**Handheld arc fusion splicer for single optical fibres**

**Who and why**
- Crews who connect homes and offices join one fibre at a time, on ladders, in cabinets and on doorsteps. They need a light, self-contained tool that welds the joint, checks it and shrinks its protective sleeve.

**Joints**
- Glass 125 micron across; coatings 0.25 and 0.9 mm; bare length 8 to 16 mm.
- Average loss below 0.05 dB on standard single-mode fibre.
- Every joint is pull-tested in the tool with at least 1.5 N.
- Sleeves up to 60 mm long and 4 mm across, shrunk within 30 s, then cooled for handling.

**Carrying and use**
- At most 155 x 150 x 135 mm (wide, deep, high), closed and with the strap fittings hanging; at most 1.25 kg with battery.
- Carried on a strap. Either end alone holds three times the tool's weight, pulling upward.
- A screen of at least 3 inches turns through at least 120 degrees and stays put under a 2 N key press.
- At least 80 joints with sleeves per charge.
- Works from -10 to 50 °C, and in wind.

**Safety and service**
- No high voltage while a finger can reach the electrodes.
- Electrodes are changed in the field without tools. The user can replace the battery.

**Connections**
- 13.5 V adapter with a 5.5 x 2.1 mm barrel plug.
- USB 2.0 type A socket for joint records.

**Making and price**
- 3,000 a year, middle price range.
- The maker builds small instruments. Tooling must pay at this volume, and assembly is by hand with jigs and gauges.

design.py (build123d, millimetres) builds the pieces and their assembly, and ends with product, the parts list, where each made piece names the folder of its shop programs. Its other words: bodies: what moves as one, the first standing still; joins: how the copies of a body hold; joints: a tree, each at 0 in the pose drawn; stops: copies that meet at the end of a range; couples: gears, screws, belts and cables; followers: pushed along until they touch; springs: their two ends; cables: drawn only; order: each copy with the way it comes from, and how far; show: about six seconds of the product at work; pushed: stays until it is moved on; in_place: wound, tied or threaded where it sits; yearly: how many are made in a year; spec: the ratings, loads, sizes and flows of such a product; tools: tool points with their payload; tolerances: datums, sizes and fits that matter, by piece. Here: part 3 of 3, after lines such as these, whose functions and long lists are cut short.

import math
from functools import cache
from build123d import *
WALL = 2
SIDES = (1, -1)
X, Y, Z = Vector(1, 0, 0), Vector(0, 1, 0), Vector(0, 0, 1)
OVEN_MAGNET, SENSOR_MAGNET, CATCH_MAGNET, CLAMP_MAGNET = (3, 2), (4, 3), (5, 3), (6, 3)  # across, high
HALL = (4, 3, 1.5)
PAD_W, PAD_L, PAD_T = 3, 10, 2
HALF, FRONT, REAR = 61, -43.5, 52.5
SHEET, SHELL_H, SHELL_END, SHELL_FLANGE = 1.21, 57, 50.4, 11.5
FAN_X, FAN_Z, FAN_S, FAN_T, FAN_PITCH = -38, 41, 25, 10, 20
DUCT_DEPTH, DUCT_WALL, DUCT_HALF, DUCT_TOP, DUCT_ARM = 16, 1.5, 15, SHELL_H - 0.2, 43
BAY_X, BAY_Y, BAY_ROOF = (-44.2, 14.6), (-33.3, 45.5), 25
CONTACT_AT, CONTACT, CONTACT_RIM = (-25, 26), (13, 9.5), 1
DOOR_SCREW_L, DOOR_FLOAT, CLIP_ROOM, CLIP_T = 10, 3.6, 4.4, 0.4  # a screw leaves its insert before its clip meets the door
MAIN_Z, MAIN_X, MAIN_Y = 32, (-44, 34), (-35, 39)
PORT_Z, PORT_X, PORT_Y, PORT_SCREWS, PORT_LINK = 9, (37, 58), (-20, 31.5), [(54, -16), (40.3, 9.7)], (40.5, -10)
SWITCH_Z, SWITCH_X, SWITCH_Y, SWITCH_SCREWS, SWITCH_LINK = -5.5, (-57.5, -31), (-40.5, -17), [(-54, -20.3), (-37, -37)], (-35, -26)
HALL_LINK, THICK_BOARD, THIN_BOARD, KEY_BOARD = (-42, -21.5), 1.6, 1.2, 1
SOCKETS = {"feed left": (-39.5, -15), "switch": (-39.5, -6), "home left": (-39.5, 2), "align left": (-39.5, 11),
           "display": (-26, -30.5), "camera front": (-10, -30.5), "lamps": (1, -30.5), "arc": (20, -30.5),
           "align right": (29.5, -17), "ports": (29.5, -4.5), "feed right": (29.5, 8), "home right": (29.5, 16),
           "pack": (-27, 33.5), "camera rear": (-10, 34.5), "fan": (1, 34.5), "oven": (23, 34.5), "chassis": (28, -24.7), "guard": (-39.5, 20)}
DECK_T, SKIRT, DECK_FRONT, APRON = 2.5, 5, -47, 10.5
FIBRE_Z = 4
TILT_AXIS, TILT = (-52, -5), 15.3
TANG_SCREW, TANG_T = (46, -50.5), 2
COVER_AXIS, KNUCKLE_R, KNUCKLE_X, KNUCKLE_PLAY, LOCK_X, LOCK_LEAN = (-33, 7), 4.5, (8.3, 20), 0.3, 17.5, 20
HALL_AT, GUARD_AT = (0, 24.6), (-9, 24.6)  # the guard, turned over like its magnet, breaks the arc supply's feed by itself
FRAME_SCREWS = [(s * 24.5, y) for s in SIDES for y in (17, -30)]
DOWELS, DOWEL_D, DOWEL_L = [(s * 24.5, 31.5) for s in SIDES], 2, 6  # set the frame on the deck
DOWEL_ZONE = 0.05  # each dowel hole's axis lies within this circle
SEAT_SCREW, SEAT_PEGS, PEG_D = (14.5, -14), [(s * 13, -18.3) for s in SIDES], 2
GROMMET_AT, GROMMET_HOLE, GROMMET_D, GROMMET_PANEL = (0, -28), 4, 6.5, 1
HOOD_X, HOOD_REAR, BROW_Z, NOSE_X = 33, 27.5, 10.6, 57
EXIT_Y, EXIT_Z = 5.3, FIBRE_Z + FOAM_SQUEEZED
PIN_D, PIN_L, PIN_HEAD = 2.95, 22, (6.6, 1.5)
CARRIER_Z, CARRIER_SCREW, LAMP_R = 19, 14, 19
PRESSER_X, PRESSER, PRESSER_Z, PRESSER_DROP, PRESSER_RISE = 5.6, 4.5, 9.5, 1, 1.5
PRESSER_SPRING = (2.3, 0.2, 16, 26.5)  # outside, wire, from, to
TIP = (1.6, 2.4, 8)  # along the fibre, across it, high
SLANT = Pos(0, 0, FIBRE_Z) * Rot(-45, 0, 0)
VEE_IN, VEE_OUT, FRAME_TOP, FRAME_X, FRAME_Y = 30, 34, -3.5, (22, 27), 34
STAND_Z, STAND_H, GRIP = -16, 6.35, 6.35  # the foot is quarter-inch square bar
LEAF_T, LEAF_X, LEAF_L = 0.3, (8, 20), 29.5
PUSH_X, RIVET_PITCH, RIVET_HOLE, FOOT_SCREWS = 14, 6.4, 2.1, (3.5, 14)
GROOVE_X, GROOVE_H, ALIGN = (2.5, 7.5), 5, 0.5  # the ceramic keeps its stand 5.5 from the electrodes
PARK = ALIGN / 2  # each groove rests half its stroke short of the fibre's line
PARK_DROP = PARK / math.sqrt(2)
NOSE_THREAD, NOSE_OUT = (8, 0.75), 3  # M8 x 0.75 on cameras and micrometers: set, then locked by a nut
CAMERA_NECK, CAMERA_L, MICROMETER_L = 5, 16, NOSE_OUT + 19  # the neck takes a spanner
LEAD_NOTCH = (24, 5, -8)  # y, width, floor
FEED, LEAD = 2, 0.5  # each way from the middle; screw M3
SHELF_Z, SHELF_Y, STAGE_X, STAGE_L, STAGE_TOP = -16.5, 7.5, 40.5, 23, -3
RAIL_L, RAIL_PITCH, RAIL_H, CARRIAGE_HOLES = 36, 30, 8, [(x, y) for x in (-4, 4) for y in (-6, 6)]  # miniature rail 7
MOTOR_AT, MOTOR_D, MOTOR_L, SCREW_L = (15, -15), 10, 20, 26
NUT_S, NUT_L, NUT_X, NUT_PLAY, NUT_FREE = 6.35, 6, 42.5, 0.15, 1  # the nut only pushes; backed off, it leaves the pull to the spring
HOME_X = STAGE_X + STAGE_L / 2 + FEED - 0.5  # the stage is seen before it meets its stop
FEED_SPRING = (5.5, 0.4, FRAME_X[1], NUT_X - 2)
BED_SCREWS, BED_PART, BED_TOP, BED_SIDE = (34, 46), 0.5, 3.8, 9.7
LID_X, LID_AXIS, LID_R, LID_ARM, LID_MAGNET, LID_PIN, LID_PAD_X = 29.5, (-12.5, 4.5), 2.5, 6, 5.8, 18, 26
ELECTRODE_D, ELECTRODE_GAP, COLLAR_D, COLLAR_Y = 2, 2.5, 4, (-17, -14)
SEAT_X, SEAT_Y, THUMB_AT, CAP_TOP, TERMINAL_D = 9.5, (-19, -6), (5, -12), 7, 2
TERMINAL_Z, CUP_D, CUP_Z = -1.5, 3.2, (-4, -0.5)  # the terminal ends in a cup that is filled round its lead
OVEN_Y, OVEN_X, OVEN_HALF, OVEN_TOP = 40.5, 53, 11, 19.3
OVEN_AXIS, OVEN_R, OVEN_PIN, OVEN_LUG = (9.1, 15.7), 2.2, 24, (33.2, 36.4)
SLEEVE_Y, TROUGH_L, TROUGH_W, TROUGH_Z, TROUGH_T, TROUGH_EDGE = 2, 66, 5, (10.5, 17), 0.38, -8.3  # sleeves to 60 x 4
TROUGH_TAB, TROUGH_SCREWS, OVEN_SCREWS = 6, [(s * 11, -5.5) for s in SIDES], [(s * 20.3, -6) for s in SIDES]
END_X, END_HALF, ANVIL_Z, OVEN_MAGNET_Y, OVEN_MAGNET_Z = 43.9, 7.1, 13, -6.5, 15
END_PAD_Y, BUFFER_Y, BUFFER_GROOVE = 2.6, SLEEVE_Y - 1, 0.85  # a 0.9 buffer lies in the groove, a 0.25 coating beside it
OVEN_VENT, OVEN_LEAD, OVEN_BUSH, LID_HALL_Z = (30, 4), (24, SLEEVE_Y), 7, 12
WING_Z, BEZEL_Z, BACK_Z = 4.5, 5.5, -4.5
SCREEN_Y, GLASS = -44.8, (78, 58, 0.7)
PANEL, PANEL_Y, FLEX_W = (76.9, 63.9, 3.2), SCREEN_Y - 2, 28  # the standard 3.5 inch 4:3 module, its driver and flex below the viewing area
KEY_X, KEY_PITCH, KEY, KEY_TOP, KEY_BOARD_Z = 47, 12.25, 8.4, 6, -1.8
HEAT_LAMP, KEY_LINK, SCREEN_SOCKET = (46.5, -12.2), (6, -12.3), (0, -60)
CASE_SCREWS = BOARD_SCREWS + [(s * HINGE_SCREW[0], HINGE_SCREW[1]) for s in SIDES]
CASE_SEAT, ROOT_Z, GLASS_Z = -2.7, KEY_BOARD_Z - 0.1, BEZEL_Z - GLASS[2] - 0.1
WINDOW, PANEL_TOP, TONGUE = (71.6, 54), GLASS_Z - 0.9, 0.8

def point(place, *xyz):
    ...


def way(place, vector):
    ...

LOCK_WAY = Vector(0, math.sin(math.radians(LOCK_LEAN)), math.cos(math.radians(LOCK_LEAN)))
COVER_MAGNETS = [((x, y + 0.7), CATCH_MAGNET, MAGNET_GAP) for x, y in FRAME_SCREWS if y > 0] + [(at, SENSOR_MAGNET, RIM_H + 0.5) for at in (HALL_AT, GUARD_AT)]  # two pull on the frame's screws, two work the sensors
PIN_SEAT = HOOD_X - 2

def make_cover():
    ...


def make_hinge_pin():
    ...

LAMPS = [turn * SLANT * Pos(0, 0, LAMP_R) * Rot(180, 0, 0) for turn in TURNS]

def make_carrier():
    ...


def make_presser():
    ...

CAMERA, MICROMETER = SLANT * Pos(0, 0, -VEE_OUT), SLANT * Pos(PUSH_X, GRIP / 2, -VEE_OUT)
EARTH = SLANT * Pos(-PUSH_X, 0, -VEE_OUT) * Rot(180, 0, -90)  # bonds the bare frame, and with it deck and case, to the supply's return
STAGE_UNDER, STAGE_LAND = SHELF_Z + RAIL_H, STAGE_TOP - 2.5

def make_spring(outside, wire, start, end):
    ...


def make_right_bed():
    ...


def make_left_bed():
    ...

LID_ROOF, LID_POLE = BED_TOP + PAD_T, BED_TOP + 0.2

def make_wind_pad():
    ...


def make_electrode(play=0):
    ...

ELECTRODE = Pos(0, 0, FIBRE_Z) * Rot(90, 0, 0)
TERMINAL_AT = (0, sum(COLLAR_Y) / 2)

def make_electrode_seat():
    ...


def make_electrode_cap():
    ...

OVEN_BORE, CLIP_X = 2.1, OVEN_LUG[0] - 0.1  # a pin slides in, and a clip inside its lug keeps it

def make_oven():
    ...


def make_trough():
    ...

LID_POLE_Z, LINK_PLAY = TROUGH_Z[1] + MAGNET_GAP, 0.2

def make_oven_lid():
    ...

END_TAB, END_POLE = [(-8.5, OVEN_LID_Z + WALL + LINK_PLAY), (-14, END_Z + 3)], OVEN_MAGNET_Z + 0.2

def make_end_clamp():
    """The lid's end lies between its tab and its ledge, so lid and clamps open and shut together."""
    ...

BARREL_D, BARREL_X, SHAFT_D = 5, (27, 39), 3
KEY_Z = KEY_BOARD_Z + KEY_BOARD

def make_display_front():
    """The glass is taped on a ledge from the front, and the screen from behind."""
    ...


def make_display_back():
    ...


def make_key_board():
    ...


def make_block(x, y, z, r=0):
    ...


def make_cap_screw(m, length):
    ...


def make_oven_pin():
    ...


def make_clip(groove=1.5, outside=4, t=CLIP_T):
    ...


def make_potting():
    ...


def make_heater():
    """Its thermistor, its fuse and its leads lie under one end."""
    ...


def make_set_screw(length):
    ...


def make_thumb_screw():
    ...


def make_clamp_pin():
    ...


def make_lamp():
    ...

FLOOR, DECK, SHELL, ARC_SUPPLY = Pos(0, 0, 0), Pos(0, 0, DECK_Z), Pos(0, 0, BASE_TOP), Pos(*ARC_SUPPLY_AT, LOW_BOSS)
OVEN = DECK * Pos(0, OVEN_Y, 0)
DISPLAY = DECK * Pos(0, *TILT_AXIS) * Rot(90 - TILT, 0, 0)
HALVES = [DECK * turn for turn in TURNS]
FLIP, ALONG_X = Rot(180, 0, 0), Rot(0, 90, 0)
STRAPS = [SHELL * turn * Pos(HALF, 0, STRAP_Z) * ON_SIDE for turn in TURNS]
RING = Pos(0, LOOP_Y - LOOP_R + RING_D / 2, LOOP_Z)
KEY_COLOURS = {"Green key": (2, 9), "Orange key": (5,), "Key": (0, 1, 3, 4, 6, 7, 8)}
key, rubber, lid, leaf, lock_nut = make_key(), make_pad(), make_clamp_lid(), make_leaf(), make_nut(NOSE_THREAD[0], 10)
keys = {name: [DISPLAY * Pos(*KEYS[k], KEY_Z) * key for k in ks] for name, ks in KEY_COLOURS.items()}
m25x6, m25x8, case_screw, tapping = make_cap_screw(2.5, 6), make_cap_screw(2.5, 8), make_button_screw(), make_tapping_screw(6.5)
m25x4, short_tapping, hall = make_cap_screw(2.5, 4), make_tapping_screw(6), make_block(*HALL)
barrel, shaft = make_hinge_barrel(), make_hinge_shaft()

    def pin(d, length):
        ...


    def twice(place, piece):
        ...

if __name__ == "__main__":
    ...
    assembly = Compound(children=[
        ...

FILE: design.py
        *[half * Pos(STAGE_X + x, y, STAGE_LAND) * make_cap_screw(2, 5) for half in HALVES for x, y in CARRIAGE_HOLES],  # Stage screw
        *twice(Pos(HOME_X, SHELF_Y - 0.06, SHELF_Z - 2) * Rot(-90, 0, 0), make_block(4, 3, 2)),  # Home sensor
        DECK * make_right_bed(),  # Right clamp bed-1
        DECK * make_left_bed(),  # Left clamp bed-1

        *[half * Pos(x, 0, BED_PART) * m25x8 for half in HALVES for x in BED_SCREWS],  # Bed screw

        *[DECK * Pos(s * LID_X, 0, 0) * lid for s in SIDES],  # Clamp lid
        *[DECK * Pos(s * (LID_X + LID_PIN / 2), *LID_AXIS) * Rot(0, -s * 90, 0) * make_clamp_pin() for s in SIDES],  # Clamp pin
        *twice(Pos(LID_PAD_X, 0, LID_ROOF) * Rot(0, 0, 90), rubber),  # Clamp pad
        *[DECK * Pos(s * LID_X, LID_MAGNET, z) * pin(*CLAMP_MAGNET) for s in SIDES for z in (BED_TOP - CLAMP_MAGNET[1], LID_POLE)],  # Clamp magnet
        *twice(Pos(0, 0, 0), make_electrode_seat()),  # Electrode seat
        *twice(Pos(*SEAT_SCREW, 0), m25x6),  # Seat screw
        *twice(Pos(*TERMINAL_AT, TERMINAL_Z), pin(TERMINAL_D, FIBRE_Z - COLLAR_D / 2 - TERMINAL_Z)),  # Terminal
        *twice(Pos(*TERMINAL_AT, 0), make_potting()),  # Potting

        *twice(ELECTRODE, make_electrode()),  # Electrode
        *twice(Pos(0, 0, 0), make_electrode_cap()),  # Electrode cap
        *twice(Pos(*THUMB_AT, CAP_TOP), make_thumb_screw()),  # Thumb screw
        DECK * make_cover(),  # Wind cover-1
        *[DECK * Pos(s * (PIN_SEAT + 0.2), *COVER_AXIS) * Rot(0, s * 90, 0) * Rot(0, 0, 45) * make_hinge_pin() for s in SIDES],  # Cover pin
        *[DECK * Pos(s * LOCK_X, *COVER_AXIS) * Rot(-LOCK_LEAN, 0, 0) * Pos(0, 0, PIN_D / 2 + 3) * make_set_screw(3) for s in SIDES],  # Pin set screw, thread lock
        *[DECK * Pos(*at, z) * pin(*size) for at, size, z in COVER_MAGNETS[:2]],  # Cover magnet
        *[DECK * Pos(*at, z) * pin(*size) for at, size, z in COVER_MAGNETS[2:]],  # Sensor magnet
        *twice(Pos(NOSE_X - 0.7, 0, EXIT_Z), make_wind_pad()),  # Wind pad
        DECK * make_carrier(),  # Lamp carrier-1
        *twice(Pos(CARRIER_SCREW, 0, CARRIER_Z) * FLIP, tapping),  # Carrier screw
        *[DECK * place * Pos(0, 0, -1) * make_lamp() for place in LAMPS],  # Lamp
        *twice(Pos(PRESSER_X, 0, 0), make_presser()),  # Presser
        *twice(Pos(PRESSER_X, 0, FIBRE_Z - PARK_DROP), make_block(*TIP)),  # Presser tip
        *twice(Pos(PRESSER_X, 0, PRESSER_SPRING[2]), make_spring(*PRESSER_SPRING)),  # Presser spring
        OVEN * make_oven(),  # Oven body-1
        *[OVEN * Pos(*at, WALL) * m25x6 for at in OVEN_SCREWS],  # Oven screw
        OVEN * make_heater(),  # Heater-1
        OVEN * Pos(0, OVEN_MAGNET_Y, LID_HALL_Z) * hall,  # Lid sensor-1
        OVEN * make_trough(),  # Trough-1
        *[OVEN * Pos(*at, TROUGH_Z[1]) * tapping for at in TROUGH_SCREWS],  # Trough screw
        OVEN * make_oven_lid(),  # Oven lid-1
        *[OVEN * Pos(s * END_X, 0, 0) * make_end_clamp() for s in SIDES],  # End clamp
        *[OVEN * Pos(s * END_X, END_PAD_Y, ANVIL_Z + PAD_T) * rubber for s in SIDES],  # End pad
        *[OVEN * Pos(s * OVEN_X, *OVEN_AXIS) * Rot(0, -s * 90, 0) * make_oven_pin() for s in SIDES],  # Oven pin
        *[OVEN * Pos(s * CLIP_X, *OVEN_AXIS) * Rot(0, -s * 90, 0) * Rot(0, 0, -90) * make_clip() for s in SIDES],  # Oven clip
        *[OVEN * Pos(s * END_X, OVEN_MAGNET_Y, z) * pin(*CATCH_MAGNET) for s in SIDES for z in (OVEN_MAGNET_Z - CATCH_MAGNET[1], END_POLE)],  # End magnet
        OVEN * Pos(0, OVEN_MAGNET_Y, LID_POLE_Z) * pin(*OVEN_MAGNET),  # Lid magnet-1
        DISPLAY * make_display_front(),  # Display front-1
        DISPLAY * make_display_back(),  # Display back-1
        DISPLAY * Pos(0, SCREEN_Y, GLASS_Z) * make_block(*GLASS, 1.8),  # Cover glass-1
        DISPLAY * Pos(0, PANEL_Y, PANEL_TOP - PANEL[2]) * make_block(*PANEL, 0.3),  # Screen-1
        DISPLAY * Pos(0, 0, KEY_BOARD_Z) * make_key_board(),  # Key board-1
        *keys["Key"],  # Key
        *keys["Green key"],  # Green key
        *keys["Orange key"],  # Orange key
        DISPLAY * Pos(*HEAT_LAMP, 1) * pin(3, WING_Z - 1),  # Light pipe-1
        *[DISPLAY * Pos(*at, CASE_SEAT) * FLIP * short_tapping for at in CASE_SCREWS],  # Display screw
        DISPLAY * Pos(sum(BARREL_X) / 2, 0, 0) * barrel,  # Right hinge barrel-1
        DISPLAY * Pos(-sum(BARREL_X) / 2, 0, 0) * mirror(barrel, Plane.YZ),  # Left hinge barrel-1
        DECK * Pos(0, *TILT_AXIS) * shaft,  # Right hinge shaft-1
        DECK * Pos(0, *TILT_AXIS) * mirror(shaft, Plane.YZ),  # Left hinge shaft-1
        *[DECK * Pos(s * TANG_SCREW[0], TANG_SCREW[1], TILT_AXIS[1] - TANG_T) * FLIP * m25x6 for s in SIDES],  # Hinge screw, thread lock
    ])


# The product

def copies(name, *numbers):
    return [f"{name}-{n}" for n in numbers]


def each(name, count):
    return copies(name, *range(1, count + 1))


def made(name, material, finish, **more):
    return {name: {"folder": name.lower().replace(" ", "_").replace("-", "_"), "material": material, "finish": finish, **more}}


def bought(name, material, finish, grams, **more):
    return {"bought": name, "material": material, "finish": finish, "grams": grams, **more}


def thread(male, d, pitch, z0, z1, at=(0, 0)):
    return {"male": male, "d": d, "pitch": pitch, "from": [*at, z0], "to": [*at, z1]}


def put(pieces, source, travel=30):
    return {"put": pieces.split(", ") if isinstance(pieces, str) else pieces, "from": source, "travel": travel}


def group(name, *steps):
    first = steps[0].split(", ")
    return {"group": name, "steps": [{"put": first}, *steps[1:]]}


def joint(name, kind, at, axis, limits, on="case", **more):
    return {"name": name, "type": kind, "on": on, "moves": name, "at": at, "axis": axis, "range": limits, **more}


def pair(name, value):
    return {f"right {name}": value, f"left {name}": value}


def stop(name, at, a, b):
    return {"joint": name, "at": at, "between": [a, b]}


def trail(place, *points, body="case"):
    """Stops of a lead: the body, the place, and how its two cores lie off that place."""
    return [(body, point(place, *p), None) for p in points]


def pins(stops, row, red, black):
    return [(body, at, (row * red, row * black)) for body, at, _ in stops]


def socket(name, red, black):
    """The last two stops of a lead that plugs into the main board."""
    x, y = SOCKETS[name]
    return pins(trail(Pos(x, y, MAIN_Z), (0, 0, 10), (0, 0, THICK_BOARD)), X if abs(y) > 30 else Y, red, black)


def cable(d, colour, stops):
    legs = [(b[1] - a[1]).normalized() for a, b in zip(stops, stops[1:])]
    ways = [(a + b).normalized() for a, b in zip([legs[0], *legs], [*legs, legs[-1]])]
    return {"d": d, "finish": f"{colour} plastic", "through": [[stop[0], stop[1], w] for stop, w in zip(stops, ways)]}


def lead(d, *stops):
    return [cable(d, colour, [(body, at + (apart[k] if apart else X * SIDES[k] * 0.55 * d)) for body, at, apart in stops]) for k, colour in enumerate(("red", "black"))]


BLACK, DARK, GREEN, SMOKE = "#1c1c1e plastic", "#3a3b3d plastic", "#76a31e paint", "#6f777e plastic"
FEED_MOTOR = "geared stepper motor 10 mm, 5 V 0.6 W, with M3 screw shaft, grooved at its tip"
PUSHER = "motorised micrometer 10 mm, 5 V 0.6 W stepper geared 100:1 on a 0.25 screw, 0.125 micron a step, 20 N, captive plunger of 0.5 stroke, M8 x 0.75 nose"
GUIDE = "profile rail and carriage miniature 7, standard, 36 long, 0.98 kN"
MOTOR_SET, PIN_SET, HINGE_LOCKED = (f"{name}, thread lock" for name in ("Motor set screw", "Pin set screw", "Hinge screw"))
BRIGHT = ("Panel screw", "Bracket screw", "Bed screw", PIN_SET)
OPEN = {"cover": 147}
TILT_RANGE, LID_OPEN, OVEN_OPEN, TURN = [-127, 18], 98, 100, 360 / LEAD
HANDS = [("right", 1, HALVES[0]), ("left", 2, HALVES[1])]
TILT_Y, TILT_Z = way(DISPLAY, Y), way(DISPLAY, Z)

product = {
    "name": "Handheld optical fibre fusion splicer",
    "yearly": 3000,
    "pieces": {
        **made("Base", "PC-ABS V0", BLACK), **made("Battery door", "PC-ABS V0", BLACK), **made("Duct", "PC-ABS V0", BLACK), **made("Grip", "PC-ABS V0", BLACK),
        **made("Power flap", "TPU", "black rubber"), **made("USB flap", "TPU", "black rubber"),
        **made("Shell", "aluminium 5052-H32", GREEN), **made("Rear panel", "aluminium 5052-H32", GREEN),
        **made("Strap bracket", "stainless steel 304", "stainless steel"), **made("Ring", "stainless steel 304", "stainless steel"),
        **made("Deck", "aluminium A380", "#2a2b2d paint"), **made("Power button", "silicone", "#e0463c rubber"),
        **made("Wind cover", "PC-ABS V0", DARK), **made("Cover pin", "cold-heading steel C10C", "blackened steel"),
        **made("Lamp carrier", "PC-ABS V0", BLACK), **made("Presser", "PPS-GF40", BLACK),
        **made("Presser spring", "stainless steel 304", "stainless steel"), **made("Feed spring", "stainless steel 304", "stainless steel"),
        **made("Frame", "aluminium A380", "aluminium"), **made("Stand", "zinc", "zinc"), **made("Leaf foot", "aluminium 6061-T6", "aluminium"),
        **made("Leaf spring", "stainless spring steel 301", "stainless steel", flexible=True),
        **made("Stage", "aluminium 6061-T6", "aluminium"), **made("Feed nut", "brass C360", "brass"),
        **made("Right clamp bed", "zinc", "#3a3b3d paint"), **made("Left clamp bed", "zinc", "#3a3b3d paint"), **made("Clamp lid", "zinc", "#3a3b3d paint"),
        **{name: made("Pad", "rubber EPDM", "black rubber")["Pad"] for name in ("Clamp pad", "End pad")},
        **made("Wind pad", "foam", "black rubber"), **made("Pack pad", "foam", "black rubber"),
        **made("Electrode seat", "PPS-GF40", "#9a9a9a plastic"), **made("Electrode cap", "PC V0", "clear"),
        **made("Oven body", "PPS-GF40", "#33373c plastic"), **made("Trough", "aluminium 5052-H32", "aluminium"),
        **made("Oven lid", "PC V0", SMOKE), **made("End clamp", "PC V0", SMOKE),
        **made("Display front", "PC-ABS", DARK), **made("Display back", "PC-ABS", DARK),
        **made("Key", "silicone", "#48494b rubber"),
        "Green key": made("Key", "silicone", "#12b5a5 rubber")["Key"], "Orange key": made("Key", "silicone", "#e8602c rubber")["Key"],
        **made("Main board", "FR4", "green"), **made("Port board", "FR4", "green"), **made("Switch board", "FR4", "green"), **made("Key board", "FR4", "green"),
        **{name: {"bought": size, **({"finish": "stainless steel"} if name in BRIGHT else {})} for size, names in {
            "FOOT 10x3": ["Foot"], "INSERT M2.5x4": ["Door insert"], "CLINCH M3": ["Flange nut", "Side nut"], "ISO2338 2x6": ["Frame dowel"],
            "DIN6799 1.5": ["Door clip", "Oven clip"], "DIN6799 1.9": ["Feed clip"], "ISO10642 M2.5x8": ["Frame screw"], "ISO7380 M3x6": ["Base screw", "Panel screw", "Bracket screw"],
            "TAPPING 2.2x6": ["Port board screw", "Display screw"], "TAPPING 2.2x6.5": ["Main board screw", "Arc supply screw", "Carrier screw", "Trough screw"],
            "ISO4762 M2.5x4": ["Switch board screw", "Earth screw"], "ISO4762 M2.5x6": ["Seat screw", "Oven screw", HINGE_LOCKED], "ISO4762 M2.5x8": ["Foot screw", "Bed screw"],
            "TAPPING 2.2x16": ["Fan screw"], "ISO4762 M2x6": ["Rail screw"], "ISO4762 M2x5": ["Stage screw"],
            "ISO4026 M2.5x5": [MOTOR_SET], "ISO4026 M2.5x3": [PIN_SET], "RIVET 2x6.95": ["Rivet"],
            "MAGNET 6x3": ["Clamp magnet"], "MAGNET 5x3": ["Cover magnet"], "MAGNET 4x3": ["Sensor magnet"], "LED 3": ["Lamp"]}.items() for name in names},
        **{name: bought(f"samarium-cobalt disc magnet {d} x {h}, good to 300 C", "samarium cobalt", "steel", grams)
           for name, (d, h), grams in (("End magnet", CATCH_MAGNET, 0.5), ("Lid magnet", OVEN_MAGNET, 0.1))},
        "Clamp pin": bought(f"hinge pin 2 x {LID_PIN}, knurled at one end", "stainless steel", "stainless steel", 0.5),
        "Oven pin": bought(f"hinge pin 2 x {OVEN_PIN}, grooved for its clip", "stainless steel", "stainless steel", 0.6),
        "Diamond pin": bought("diamond locating pin 2 x 6, shank m6", "steel", "steel", 0.1),
        "Earth tag": bought("solder tag M2.5, tail bent up 45 deg", "brass, tinned", "tinned", 0.08),
        **{name: bought("thin panel nut M8x0.75, hexagon 10, 2 thick, brass", "brass", "nickel", 0.7, threads=[thread(False, *NOSE_THREAD, 0, 2)]) for name in ("Camera nut", "Micrometer nut")},
        "Door screw": bought("captive countersunk screw M2.5 x 10, grooved for its clip", "steel", "blackened steel", 0.4, threads=[thread(True, 2.5, 0.45, -6.5, -DOOR_SCREW_L)]),
        "Grommet": bought("rubber grommet for a 4 mm hole, 4 x 2.5, 1 mm panel", "rubber", "black rubber", 0.1, flexible=True),
        "Battery pack": bought("lithium-ion battery pack 11.1 V 2.6 Ah with 1 A charger for 11 to 17 V, protection and thermistor", "steel", "blue plastic", 170),
        "Pack contacts": bought("spring battery connector, 3 ways, 5 A, on leads", "PA6", BLACK, 1),
        "Cover sensor": bought("Hall switch on leads, 3.3 V, answers to one pole only, on at 7 mT, off at 3.5 mT", "epoxy", BLACK, 0.1),
        "Lid sensor": bought("Hall switch on PTFE leads, 3.3 V, on at 7 mT, off at 3.5 mT, good to 150 C", "epoxy", BLACK, 0.1),
        "Arc supply": bought("potted arc supply module, 12 V 12 W in (9 to 17), 6 kV strike, 3 kV each side of its return, shrouded sockets for two 10 kV leads", "epoxy", BLACK, 30),
        "Potting": bought("epoxy potting compound, 20 kV/mm", "epoxy", BLACK, 0.02),
        "Fan": bought("axial fan 25 x 25 x 10, 5 V 0.6 W, 4 m3/h", "PBT", BLACK, 8),
        "V-groove block": bought("ceramic V-groove block for 125 micron fibre", "zirconia", "#7f9fe0 plastic", 0.7),
        "Micrometer": bought(PUSHER, "steel", "steel", 11, threads=[thread(True, *NOSE_THREAD, -NOSE_OUT, 7)]),
        "Micrometer plunger": bought(PUSHER, "steel", "steel", 0.3),
        "Camera": bought("microscope camera 3x with focus ring, CMOS with SPI frame buffer, 3.3 V 0.3 W, M8 x 0.75 nose", "aluminium", BLACK, 7, threads=[thread(True, *NOSE_THREAD, -CAMERA_NECK, 6)]),
        "Rail": bought(GUIDE, "bearing steel", "ground steel", 8),
        "Carriage": bought(GUIDE, "bearing steel", "ground steel", 10, threads=[thread(False, 2, 0.4, RAIL_H, RAIL_H - 2.5, at) for at in CARRIAGE_HOLES]),
        "Feed motor": bought(FEED_MOTOR, "steel", "steel", 8),
        "Feed screw": bought(FEED_MOTOR, "stainless steel", "stainless steel", 2, threads=[thread(True, 3, LEAD, 1, SCREW_L)]),
        "Home sensor": bought("reflective optical sensor on leads, 3.3 V", "epoxy", BLACK, 0.1),
        "Terminal": bought("knurled spring contact pin 2 x 3.5, 0.6 travel", "brass", "brass", 0.1),
        "Electrode": bought("tungsten splicer electrode 2 mm with brass collar", "tungsten", "steel", 1),
        "Thumb screw": bought("knurled thumb screw M2.5 x 8, head 5.5, glass-filled nylon", "PA6-GF30", BLACK, 0.2, threads=[thread(True, 2.5, 0.45, 0, -8)]),  # no metal beside the electrode
        "Presser tip": bought("ceramic presser tip 1.6 x 2.4 x 8", "zirconia", "white plastic", 0.1),
        "Heater": bought("etched-foil polyimide heater 12 V 24 W, good to 260 C, with thermistor and thermal fuse", "polyimide", "#b8741a plastic", 0.5),
        "Screen": bought("colour LCD module 3.5 in, 76.9 x 63.9 x 3.2, SPI, 3.3 V 0.6 W", "glass", "#8fb0e0 plastic", 32),
        "Cover glass": bought("toughened cover glass 78 x 58 x 0.7", "glass", "clear", 8),
        "Light pipe": bought("light pipe 3 x 3.5", "PC", "clear", 0.1),
        **{f"{side} hinge {part}": bought(f"torque hinge insert 0.13 N m, {side.lower()}", "steel", "steel", 2) for side in ("Right", "Left") for part in ("barrel", "shaft")},
    },
    "bodies": {  # keys, button and flaps bend in their rubber and have no joint
        "case": ["Base-1"],
        "cover": ["Wind cover-1", "Lamp carrier-1", *each("Sensor magnet", 2), *(c for name in ("Cover magnet", "Wind pad", "Carrier screw", "Lamp", "Presser spring") for c in each(name, 2))],
        "display": ["Display front-1", "Display back-1", "Screen-1", "Cover glass-1", "Key board-1", "Light pipe-1", "Right hinge barrel-1", "Left hinge barrel-1", *each("Display screw", 6),
                    *(c for name, ks in KEY_COLOURS.items() for c in each(name, len(ks)))],
        "oven lid": ["Oven lid-1", "Lid magnet-1"],
        **{f"{side} {body}": parts for side, n, _ in HANDS for body, parts in {
            "feed": [f"Carriage-{n}", f"Stage-{n}", f"{side.title()} clamp bed-1", f"Clamp pin-{n}", f"Clamp magnet-{2 * n - 1}",
                     *copies("Bed screw", 2 * n - 1, 2 * n), *copies("Stage screw", *range(4 * n - 3, 4 * n + 1))],
            "screw": [f"Feed screw-{n}", f"Feed clip-{n}"],
            "nut": [f"Feed nut-{n}"],
            "clamp": [f"Clamp lid-{n}", f"Clamp pad-{n}", f"Clamp magnet-{2 * n}"],
            "plunger": [f"Micrometer plunger-{n}"],
            "groove": [f"Stand-{n}", f"V-groove block-{n}", *copies("Rivet", 4 * n - 3, 4 * n - 2)],
            "presser": [f"Presser-{n}", f"Presser tip-{n}"],
            "end clamp": [f"End clamp-{n}", f"End pad-{n}", f"End magnet-{2 * n}"],
            "ring": [f"Ring-{n}"]}.items()},
    },
    "joins": [
        *[[c, "Base-1", "glue"] for c in each("Foot", 4)],
        *[[c, "Base-1", "press"] for c in each("Door insert", 2)], *[[c, "Base-1", "snap"] for c in ("Power flap-1", "USB flap-1")],
        *[[c, "Shell-1", "press"] for c in each("Flange nut", 4) + each("Side nut", 2)], *[[c, "Shell-1", "glue"] for c in each("Grip", 2)],
        *[[c, "Wind cover-1", "glue"] for c in [*each("Cover magnet", 2), *each("Sensor magnet", 2), *each("Wind pad", 2)]],
        ["Frame dowel-1", "Frame-1", "press"], ["Diamond pin-1", "Frame-1", "press"],
        ["Pack pad-1", "Battery door-1", "glue"], ["Pack contacts-1", "Base-1", "glue"], *[[c, "Deck-1", "glue"] for c in each("Cover sensor", 2)],
        ["Heater-1", "Trough-1", "glue"],  # laminated with a polyimide adhesive; foil and trough grow alike with heat
        ["Lid sensor-1", "Oven body-1", "glue"], ["Lid magnet-1", "Oven lid-1", "glue"],
        ["Cover glass-1", "Display front-1", "glue"], ["Screen-1", "Display front-1", "glue"], ["Light pipe-1", "Display front-1", "glue"],
        *[join for side, n, _ in HANDS for join in (
            *[[c, f"Leaf spring-{2 * n}", "stake"] for c in copies("Rivet", *range(4 * n - 3, 4 * n + 1))],
            [f"V-groove block-{n}", f"Stand-{n}", "glue"], [f"Home sensor-{n}", "Frame-1", "glue"],
            [f"Clamp pin-{n}", f"{side.title()} clamp bed-1", "press"], [f"Clamp magnet-{2 * n - 1}", f"{side.title()} clamp bed-1", "glue"],
            [f"Clamp magnet-{2 * n}", f"Clamp lid-{n}", "glue"], [f"Clamp pad-{n}", f"Clamp lid-{n}", "glue"],
            [f"Terminal-{n}", f"Electrode seat-{n}", "press"], [f"Potting-{n}", f"Electrode seat-{n}", "glue"],
            [f"Lamp-{n}", "Lamp carrier-1", "glue"], [f"Presser tip-{n}", f"Presser-{n}", "glue"],
            [f"End magnet-{2 * n - 1}", "Oven body-1", "glue"], [f"End magnet-{2 * n}", f"End clamp-{n}", "glue"], [f"End pad-{n}", f"End clamp-{n}", "glue"])],
    ],

    "joints": [  # what is held by "hand" is held shut by magnets and lies open past centre
        joint("cover", "hinge", point(DECK, 0, *COVER_AXIS), X, [0, OPEN["cover"]], holds_by="hand"),
        joint("display", "hinge", point(DECK, 0, *TILT_AXIS), X, TILT_RANGE, holds_by=["Right hinge barrel-1", "Right hinge shaft-1"]),
        joint("oven lid", "hinge", point(OVEN, 0, *OVEN_AXIS), -X, [0, OVEN_OPEN], holds_by="hand"),
        *[j for (side, n, half), strap in zip(HANDS, STRAPS) for j in (
            joint(f"{side} screw", "hinge", point(half, FRAME_X[1], *MOTOR_AT), way(half, X), [-TURN * (FEED + NUT_FREE), TURN * FEED]),
            joint(f"{side} nut", "slide", point(half, NUT_X + NUT_L / 2, *MOTOR_AT), way(half, -X), [-FEED - NUT_FREE, FEED]),
            joint(f"{side} feed", "slide", point(half, STAGE_X, 0, STAGE_UNDER), way(half, -X), [-FEED, FEED]),
            joint(f"{side} clamp", "hinge", point(half, LID_X, 0, 0) + Vector(0, *LID_AXIS), X, [0, LID_OPEN], on=f"{side} feed", after=OPEN),
            joint(f"{side} plunger", "slide", point(half * MICROMETER, 0, 0, 0), way(half * SLANT, Z), [0, ALIGN], holds_by=[f"Micrometer-{n}", f"Micrometer plunger-{n}"]),
            joint(f"{side} groove", "slide", point(half * SLANT, PUSH_X, VEE_IN / 2, STAND_Z - STAND_H - LEAF_T / 2), way(half * SLANT, Z), [0, ALIGN], flexes=f"Leaf spring-{2 * n}"),  # both leaves bend
            joint(f"{side} presser", "slide", point(half, PRESSER_X, 0, CARRIER_Z), Z, [-PRESSER_DROP, PRESSER_RISE], on="cover"),
            joint(f"{side} end clamp", "hinge", point(OVEN, (3 - 2 * n) * END_X, *OVEN_AXIS), -X, [0, OVEN_OPEN], holds_by="hand"),
            joint(f"{side} ring", "hinge", (strap * RING).position, way(strap, -X), [-34, 185], slack=True))],
    ],
    "stops": [
        stop("cover", 0, "Wind cover-1", "Deck-1"), stop("cover", OPEN["cover"], "Wind cover-1", "Deck-1"),
        stop("display", TILT_RANGE[0], "Display front-1", "Deck-1"), stop("display", TILT_RANGE[1], "Display back-1", "Base-1"),
        stop("oven lid", 0, "Oven lid-1", "Oven body-1"), stop("oven lid", OVEN_OPEN, "Oven lid-1", "Oven body-1"),
        *[s for side, n, _ in HANDS for s in (
            stop(f"{side} feed", FEED, f"Stage-{n}", "Frame-1"), stop(f"{side} feed", -FEED, f"{side.title()} clamp bed-1", "Deck-1"),
            stop(f"{side} nut", FEED, f"Feed nut-{n}", f"Stage-{n}"), stop(f"{side} nut", -FEED - NUT_FREE, f"Feed nut-{n}", f"Feed clip-{n}"),
            *[stop(f"{side} clamp", at, f"Clamp {part}-{n}", f"{side.title()} clamp bed-1") for at, part in ((0, "pad"), (LID_OPEN, "lid"))],
            stop(f"{side} presser", -PRESSER_DROP, f"Presser-{n}", "Lamp carrier-1"), stop(f"{side} presser", PRESSER_RISE, f"Presser-{n}", "Wind cover-1"),
            *[stop(f"{side} end clamp", at, f"End {part}-{n}", "Oven body-1") for at, part in ((0, "pad"), (OVEN_OPEN, "clamp"))])],
    ],
    "couples": [{"follows": f"{side} nut", "drive": f"{side} screw", "ratio": 1 / TURN, "between": [f"Feed nut-{n}", f"Feed screw-{n}"]} for side, n, _ in HANDS],
    "followers": [f for side, n, _ in HANDS for f in (
        {"joint": f"{side} feed", "between": [f"Stage-{n}", f"Feed nut-{n}"], "toward": -1},
        {"joint": f"{side} end clamp", "between": [f"End clamp-{n}", "Oven lid-1"], "pushed": True},
        # the leaves keep the stand on the plunger, which works about PARK
        {"joint": f"{side} groove", "between": [f"Stand-{n}", f"Micrometer plunger-{n}"], "toward": -1},
        {"joint": f"{side} presser", "between": [f"Presser tip-{n}", f"V-groove block-{n}"], "toward": -1})],
    "springs": [s for side, n, half in HANDS for s in (
        {"copy": f"Feed spring-{n}", "from": ["case", point(half, FEED_SPRING[2], *MOTOR_AT)], "to": [f"{side} feed", point(half, FEED_SPRING[3], *MOTOR_AT)]},
        {"copy": f"Presser spring-{n}", "from": [f"{side} presser", point(half, PRESSER_X, 0, PRESSER_SPRING[2])], "to": ["cover", point(half, PRESSER_X, 0, PRESSER_SPRING[3])]})],
    "cables": [
        *[c for (side, n, half), s in zip(HANDS, SIDES) for c in (
            *lead(0.8, *pins(trail(half, (FRAME_X[1] - MOTOR_L, *MOTOR_AT)), Y, 1, -1), *trail(half, (5.5, 17, -14), (8, 22, -12), (18, LEAD_NOTCH[0], -9)),
                  *pins(trail(half, *[(x, LEAD_NOTCH[0], -6.5) for x in (21, 28)]), Y, 0.5, -0.5), *trail(half, (29.5, 25, -25)), *socket(f"feed {side}", 1.5, 0.5)),
            *lead(0.8, *trail(half * MICROMETER, (0, 0, -MICROMETER_L), (2, 2, -MICROMETER_L - 4)), *socket(f"align {side}", 1.5, 0.5)),
            *lead(0.8, *trail(half * CAMERA, (0, 0, -CAMERA_L), (0, 3, -CAMERA_L - 4)), *socket("camera front" if s > 0 else "camera rear", 2.5 * s, 1.5 * s)),
            *lead(0.7, *trail(half, (HOME_X, SHELF_Y + 1, SHELF_Z - 3.5), (HOME_X - 1, SHELF_Y + 1, -32)), *socket(f"home {side}", s, 0)),
            cable(2, "white", trail(ARC_SUPPLY, (8, -6 * s, 16)) + trail(FLOOR, (45, -10 - 12 * s, 42), (38, -36 * s, 62))  # rated 10 kV
                  + trail(DECK, *[(x, -s * y, z) for x, y, z in ((24, 37.5, -10), (19.8, 34, -6.5), (16, 28, -6), (8, 20, -6.5), (1, 16.5, -6))])
                  + trail(half, (*TERMINAL_AT, CUP_Z[0]), (*TERMINAL_AT, TERMINAL_Z))),
            *lead(0.7, *pins(trail(DECK * LAMPS[n - 1], (0, 0, -5), body="cover"), X, 1.25, -1.25),
                  *trail(DECK, *[(9.8, 14, 23), (9.8, -12, 23)] * (s > 0), (1.5 + 1.5 * s, -19, 16), (0, -24, 3 + n), (0, -27, 3 + n), body="cover"),
                  *trail(DECK, *[(0, GROMMET_AT[1] + 0.4 * s, z) for z in (1, -4)], (-3, -38, -7), (-9, -40, -22)), *socket("lamps", s, 0)))],
        *lead(0.4, *pins(trail(DISPLAY, *[(KEY_LINK[0], KEY_LINK[1] + y, KEY_Z + z) for y, z in ((1.1, 0), (-2, 0.7), (-4.5, 0.7))], body="display"), X, -3.6, -2.8),
              *trail(DISPLAY, (12, -18, 0), (15.5, -13, 0.3), (18.3, -9.5, 1), (19, -6, 1), (18, -1, 0), body="display"),
              *trail(DECK, (14, *TILT_AXIS), (8, -50, -4), (0, -43, -3.3), (-10, -39, -5), (-20, -39.5, -22)), *socket("display", 4.5, 3.5)),
        *lead(0.4, *pins(trail(DISPLAY, *[(0, PANEL_Y - PANEL[1] / 2 + y, z) for y, z in ((0, 2.5), (-0.6, 1.5), (-0.3, 0.1), (3, 0))],
                               (0, SCREEN_SOCKET[1] - 3, -0.2), (0, SCREEN_SOCKET[1] + 1, KEY_Z), body="display"), X, 1.25, 0.75)),
        *lead(0.8, *pins(trail(DECK, (*SWITCH_LINK, SWITCH_Z - THIN_BOARD), (*SWITCH_LINK, -25)), Y, -3, -1), *socket("switch", -2, -1)),
        *lead(0.7, *pins(trail(DECK, (*HALL_AT, -DECK_T - 1.5), (-5, LEAD_NOTCH[0], -5.5), (-30, LEAD_NOTCH[0], -6.5), (-36, LEAD_NOTCH[0], -22), (-42, 15, -27), (*HALL_LINK, -27), (*HALL_LINK, SWITCH_Z - THIN_BOARD)), X, -2, 0)),
        *lead(0.7, *pins(trail(DECK, (GUARD_AT[0] - HALL[0] / 2, GUARD_AT[1], -DECK_T - HALL[2] / 2), (-16, 25.2, -5), (-30, 25.2, -6.5), (-35, 27, -22)), Y, 0.4, -0.4), *socket("guard", 0.5, -0.5)),
        *lead(1.3, *trail(OVEN, *[(OVEN_LEAD[0], SLEEVE_Y + 0.7, z) for z in (TROUGH_Z[0] - 1.4, -4, -20)]), *socket("oven", -6.25, -3.75)),
        *lead(0.7, *trail(OVEN, (HALL[0] / 2, OVEN_MAGNET_Y, LID_HALL_Z + 0.8), (6, OVEN_MAGNET_Y, LID_HALL_Z + 0.5), (7, -2, 4), (21, -1, 4),
                          *[(OVEN_LEAD[0], SLEEVE_Y - 1, z) for z in (3, -4, -20)]), *socket("oven", 6.25, 1.25)),
        cable(1.4, "green", trail(DECK * EARTH, (7.5, 0, 4.2), (10, 0, 8)) + trail(Pos(*SOCKETS["chassis"], MAIN_Z), (-30, 10, 20), (-12, 6, 12), (0, 1, 11), (0, 1, THICK_BOARD))),
        *lead(0.9, *trail(SHELL, *[(FAN_X, REAR - SHEET - 1, FAN_Z - z) for z in (FAN_S / 2, DUCT_HALF + 2)], (-10, REAR - 6, 16)), *socket("fan", 0.5, -0.5)),
        *lead(1.2, *trail(ARC_SUPPLY, (7, -14, 16)), *trail(FLOOR, (37, -31, 29), (37, -30, 38)), *socket("arc", 2, 0)),
        *lead(1.8, *pins(trail(FLOOR, (*CONTACT_AT, BAY_ROOF + 3), (CONTACT_AT[0], 32, 29.3), (CONTACT_AT[0], 41.5, 31), (CONTACT_AT[0], 41, 42)), X, -1.5, 1.5), *socket("pack", -4, 0)),
        *lead(1.4, *pins(trail(FLOOR, (*PORT_LINK, PORT_Z + THICK_BOARD), (*PORT_LINK, 28)), Y, -4, -2), *trail(FLOOR, (39, -6, 42)), *socket("ports", 4, 2)),
    ],
    "order": [
        {"put": ["Deck-1"]}, put("Grommet-1", Z), put("Cover sensor-1, Cover sensor-2, Power button-1", -Z), put("Switch board-1", -Z), put(each("Switch board screw", 2), -Z),
        *[group(f"{side} flexure", f"Stand-{n}, Leaf foot-{n}",
                put(f"Leaf spring-{2 * n - 1}", way(half * SLANT, Z)), put(f"Leaf spring-{2 * n}", way(half * SLANT, -Z)),
                put(copies("Rivet", *range(4 * n - 3, 4 * n + 1)), way(half * SLANT, Z))) for side, n, half in HANDS],
        *[step for side, n, half in HANDS for step in (
            group(f"{side} camera", f"Camera-{n}", put(f"Camera nut-{n}", way(half * SLANT, Z))),
            group(f"{side} micrometer", f"Micrometer-{n}, Micrometer plunger-{n}", put(f"Micrometer nut-{n}", way(half * SLANT, Z))))],
        group("optics", "Frame-1", put("Frame dowel-1, Diamond pin-1", Z), put("Earth tag-1", way(EARTH, Z)), put("Earth screw-1", way(EARTH, Z)), *[step for side, n, half in HANDS for step in (
            put(f"@{side} flexure", Z, 50), put(copies("Foot screw", 2 * n - 1, 2 * n), way(half * SLANT, Y)))],
            *[step for side, n, half in HANDS for step in (
                put(f"@{side} camera", way(half * SLANT, -Z)), put(f"@{side} micrometer", way(half * SLANT, -Z)),
                put(f"Rail-{n}, Carriage-{n}", way(half, X), 45), put(copies("Rail screw", 2 * n - 1, 2 * n), Z), put(f"Home sensor-{n}", way(half, Y)),
                put(f"Feed motor-{n}, Feed screw-{n}", way(half, X), 55), put(copies(MOTOR_SET, n), way(half * SLANT, Y)), put(f"Feed spring-{n}", way(half, X), 35),
                put(f"Stage-{n}", way(half, X), 35), put(f"Feed nut-{n}", way(half, X)), put(f"Feed clip-{n}", way(half, Y), 8),
                put(copies("Stage screw", *range(4 * n - 3, 4 * n + 1)), Z))]),  # rails, stages and beds are pushed against their shoulders as they are screwed down
        put("@optics", -Z), put(each("Frame screw", 4), Z),
        *[step for side, n, half in HANDS for step in (
            group(f"{side} lid", f"Clamp lid-{n}", put(f"Clamp pad-{n}, Clamp magnet-{2 * n}", -Z)),
            group(f"{side} bed", f"{side.title()} clamp bed-1", put(f"Clamp magnet-{2 * n - 1}", Z)),
            put(f"@{side} bed", Z), put(copies("Bed screw", 2 * n - 1, 2 * n), Z), put(f"@{side} lid", Z), put(f"Clamp pin-{n}", way(half, X), 45),
            group(f"{side} seat", f"Electrode seat-{n}", put(f"Terminal-{n}", -Z), {"put": [f"Potting-{n}"], "in_place": "poured"}),
            put(f"@{side} seat", Z), put(f"Seat screw-{n}", Z))],
        put(each("V-groove block", 2), Z),  # bonded with both plungers at PARK, under a gauge that lies in the beds' grooves and the electrodes' seats
        *[put(each(name, 2), Z) for name in ("Electrode", "Electrode cap", "Thumb screw")],
        put("Oven body-1", Z), put(each("Oven screw", 2), Z), put("End magnet-1, End magnet-3, Lid sensor-1", Z),
        group("trough", "Trough-1", put("Heater-1", -Z)), put("@trough", Z), put(each("Trough screw", 2), Z),
        *[group(f"{side} end clamp", f"End clamp-{n}", put(f"End pad-{n}, End magnet-{2 * n}", -Z)) for side, n, _ in HANDS],
        group("oven lid", "Oven lid-1", put("Lid magnet-1", -Z), *[put(f"@{side} end clamp", way(half, X)) for side, _, half in HANDS]),
        put("@oven lid", Z), put("Oven pin-1", X), put("Oven pin-2", -X), put(each("Oven clip", 2), Y, 8),
        *[group(f"{side} presser", f"Presser-{n}", put(f"Presser tip-{n}", -Z)) for side, n, _ in HANDS],
        group("carrier", "Lamp carrier-1", *[step for side, n, half in HANDS for step in (
            put(f"Lamp-{n}", way(half * SLANT, Z)), put(f"@{side} presser", Z), put(f"Presser spring-{n}", Z))]),
        group("cover", "Wind cover-1", put([*each("Cover magnet", 2), *each("Sensor magnet", 2), *each("Wind pad", 2)], -Z), put("@carrier", -Z), put(each("Carrier screw", 2), -Z)),
        put("@cover", Z, 40), put("Cover pin-1", X, 55), put("Cover pin-2", -X, 55), put(each(PIN_SET, 2), LOCK_WAY),
        put("Right hinge barrel-1, Right hinge shaft-1", -Z), put("Left hinge barrel-1, Left hinge shaft-1", -Z), put(each(HINGE_LOCKED, 2), -Z),
        group("screen", "Display front-1", put("Cover glass-1, Light pipe-1", TILT_Z), put("Screen-1", -TILT_Z),
              put([c for name, ks in KEY_COLOURS.items() for c in each(name, len(ks))], -TILT_Z), put("Key board-1", -TILT_Z)),
        put("@screen", TILT_Z),
        {"put": ["Display back-1"], "path": [-TILT_Z * 2.7, -TILT_Y * 30]}, put(each("Display screw", 6), -TILT_Z, 10),
        group("shell", "Shell-1", put(each("Flange nut", 4), Z, 10), put("Side nut-1", -X, 10), put("Side nut-2", X, 10)),
        put("@shell", -Z, 60),
        *[step for side, n, half in HANDS for step in (
            put(f"Strap bracket-{n}", way(half, X)), put(copies("Bracket screw", 2 * n - 1, 2 * n), way(half, X)), {"put": [f"Ring-{n}"], "in_place": "opened"}, put(f"Grip-{n}", way(half, X)))],
        group("base", "Base-1", put(each("Door insert", 2) + each("Foot", 4) + ["Pack contacts-1"], -Z),
              {"put": ["Port board-1"], "path": [-X * 3.5, Z * 30]}, put("Arc supply-1", Z),
              put(each("Port board screw", 2) + each("Arc supply screw", 2), Z), put("Main board-1", Z), put(each("Main board screw", 4), Z), put("Power flap-1, USB flap-1", X)),
        put("@base", -Z), put(each("Base screw", 4), -Z),
        group("panel", "Rear panel-1", put("Fan-1", -Y), put("Duct-1", -Y), put(each("Fan screw", 2), Y)),
        put("@panel", Y), put(copies("Panel screw", 1, 2), X), put(copies("Panel screw", 3, 4), -X),
        group("door", "Battery door-1", put("Pack pad-1", Z), put(each("Door screw", 2), -Z), put(each("Door clip", 2), -Y, 8)),
        put("Battery pack-1", -Z), put("@door", -Z),  # its screws hang back on their clips until they are turned in
    ],
    "show": [
        {"move": {"display": -25, **OPEN, **pair("screw", -TURN * FEED)}, "seconds": 1},
        {"move": pair("clamp", LID_OPEN), "seconds": 0.5},
        {"move": pair("clamp", 0), "seconds": 0.5},
        {"move": {**pair("screw", TURN * FEED), **pair("plunger", ALIGN)}, "seconds": 1},
        {"move": {"cover": 0, **pair("screw", 0), **pair("plunger", PARK)}, "seconds": 1},
        {"light": True, "seconds": 0.5},
        {"move": {"oven lid": OVEN_OPEN}, "seconds": 0.8},
        {"move": {"oven lid": 0, "display": 0, **pair("plunger", 0)}, "seconds": 0.8},
    ],
    "tolerances": {  # the dowel holes of both pieces are reamed through hardened bushes of their jigs; the diamond pin takes up what is left
        name: {"datums": [[FRAME_SCREWS[0][0], FRAME_SCREWS[0][1] + 2.2, FRAME_TOP], *[[*at, z] for at in DOWELS]],
               "features": [{"at": [*at, z], "size": "H7", "position": DOWEL_ZONE} for at in DOWELS]} for name, z in (("Deck", -DECK_T / 2), ("Frame", FRAME_TOP - DOWEL_L / 4))},
    "spec": {"volts": 11.1, "watts": 37, "size": [139, 133, 122], "grams": 1090, "celsius": [-10, 50], "hot": {"Heater-1": 200},
             "mates": [["Port board-1", "USB 2.0 type A"], ["Port board-1", "barrel jack 5.5 x 2.1"]],
             "swap": {"pull": [0, 0, -1], "grip": "Battery door-1", "tools": True, "undo": each("Door screw", 2)},
             "air": {"in": [0, 1, 0], "watts": 5, "rise": 15},  # is ducted up through the oven and leaves by the slot behind its lid, not by the front
             "loads": [{"on": "Strap bracket-1", "newtons": 43, "way": [0, 0, 1]}],  # four times its weight on one end of the strap
             "work": [{"drive": f"{side} {drive}", "by": "motor", "out": f"{side} {out}", "travel": travel, "newtons": newtons, "rated": 20} for side, _, _ in HANDS
                      for drive, out, travel, newtons in (("screw", "feed", 2 * FEED, 2), ("plunger", "groove", ALIGN, 12))]},  # the forces are those of the spring and the leaves
}
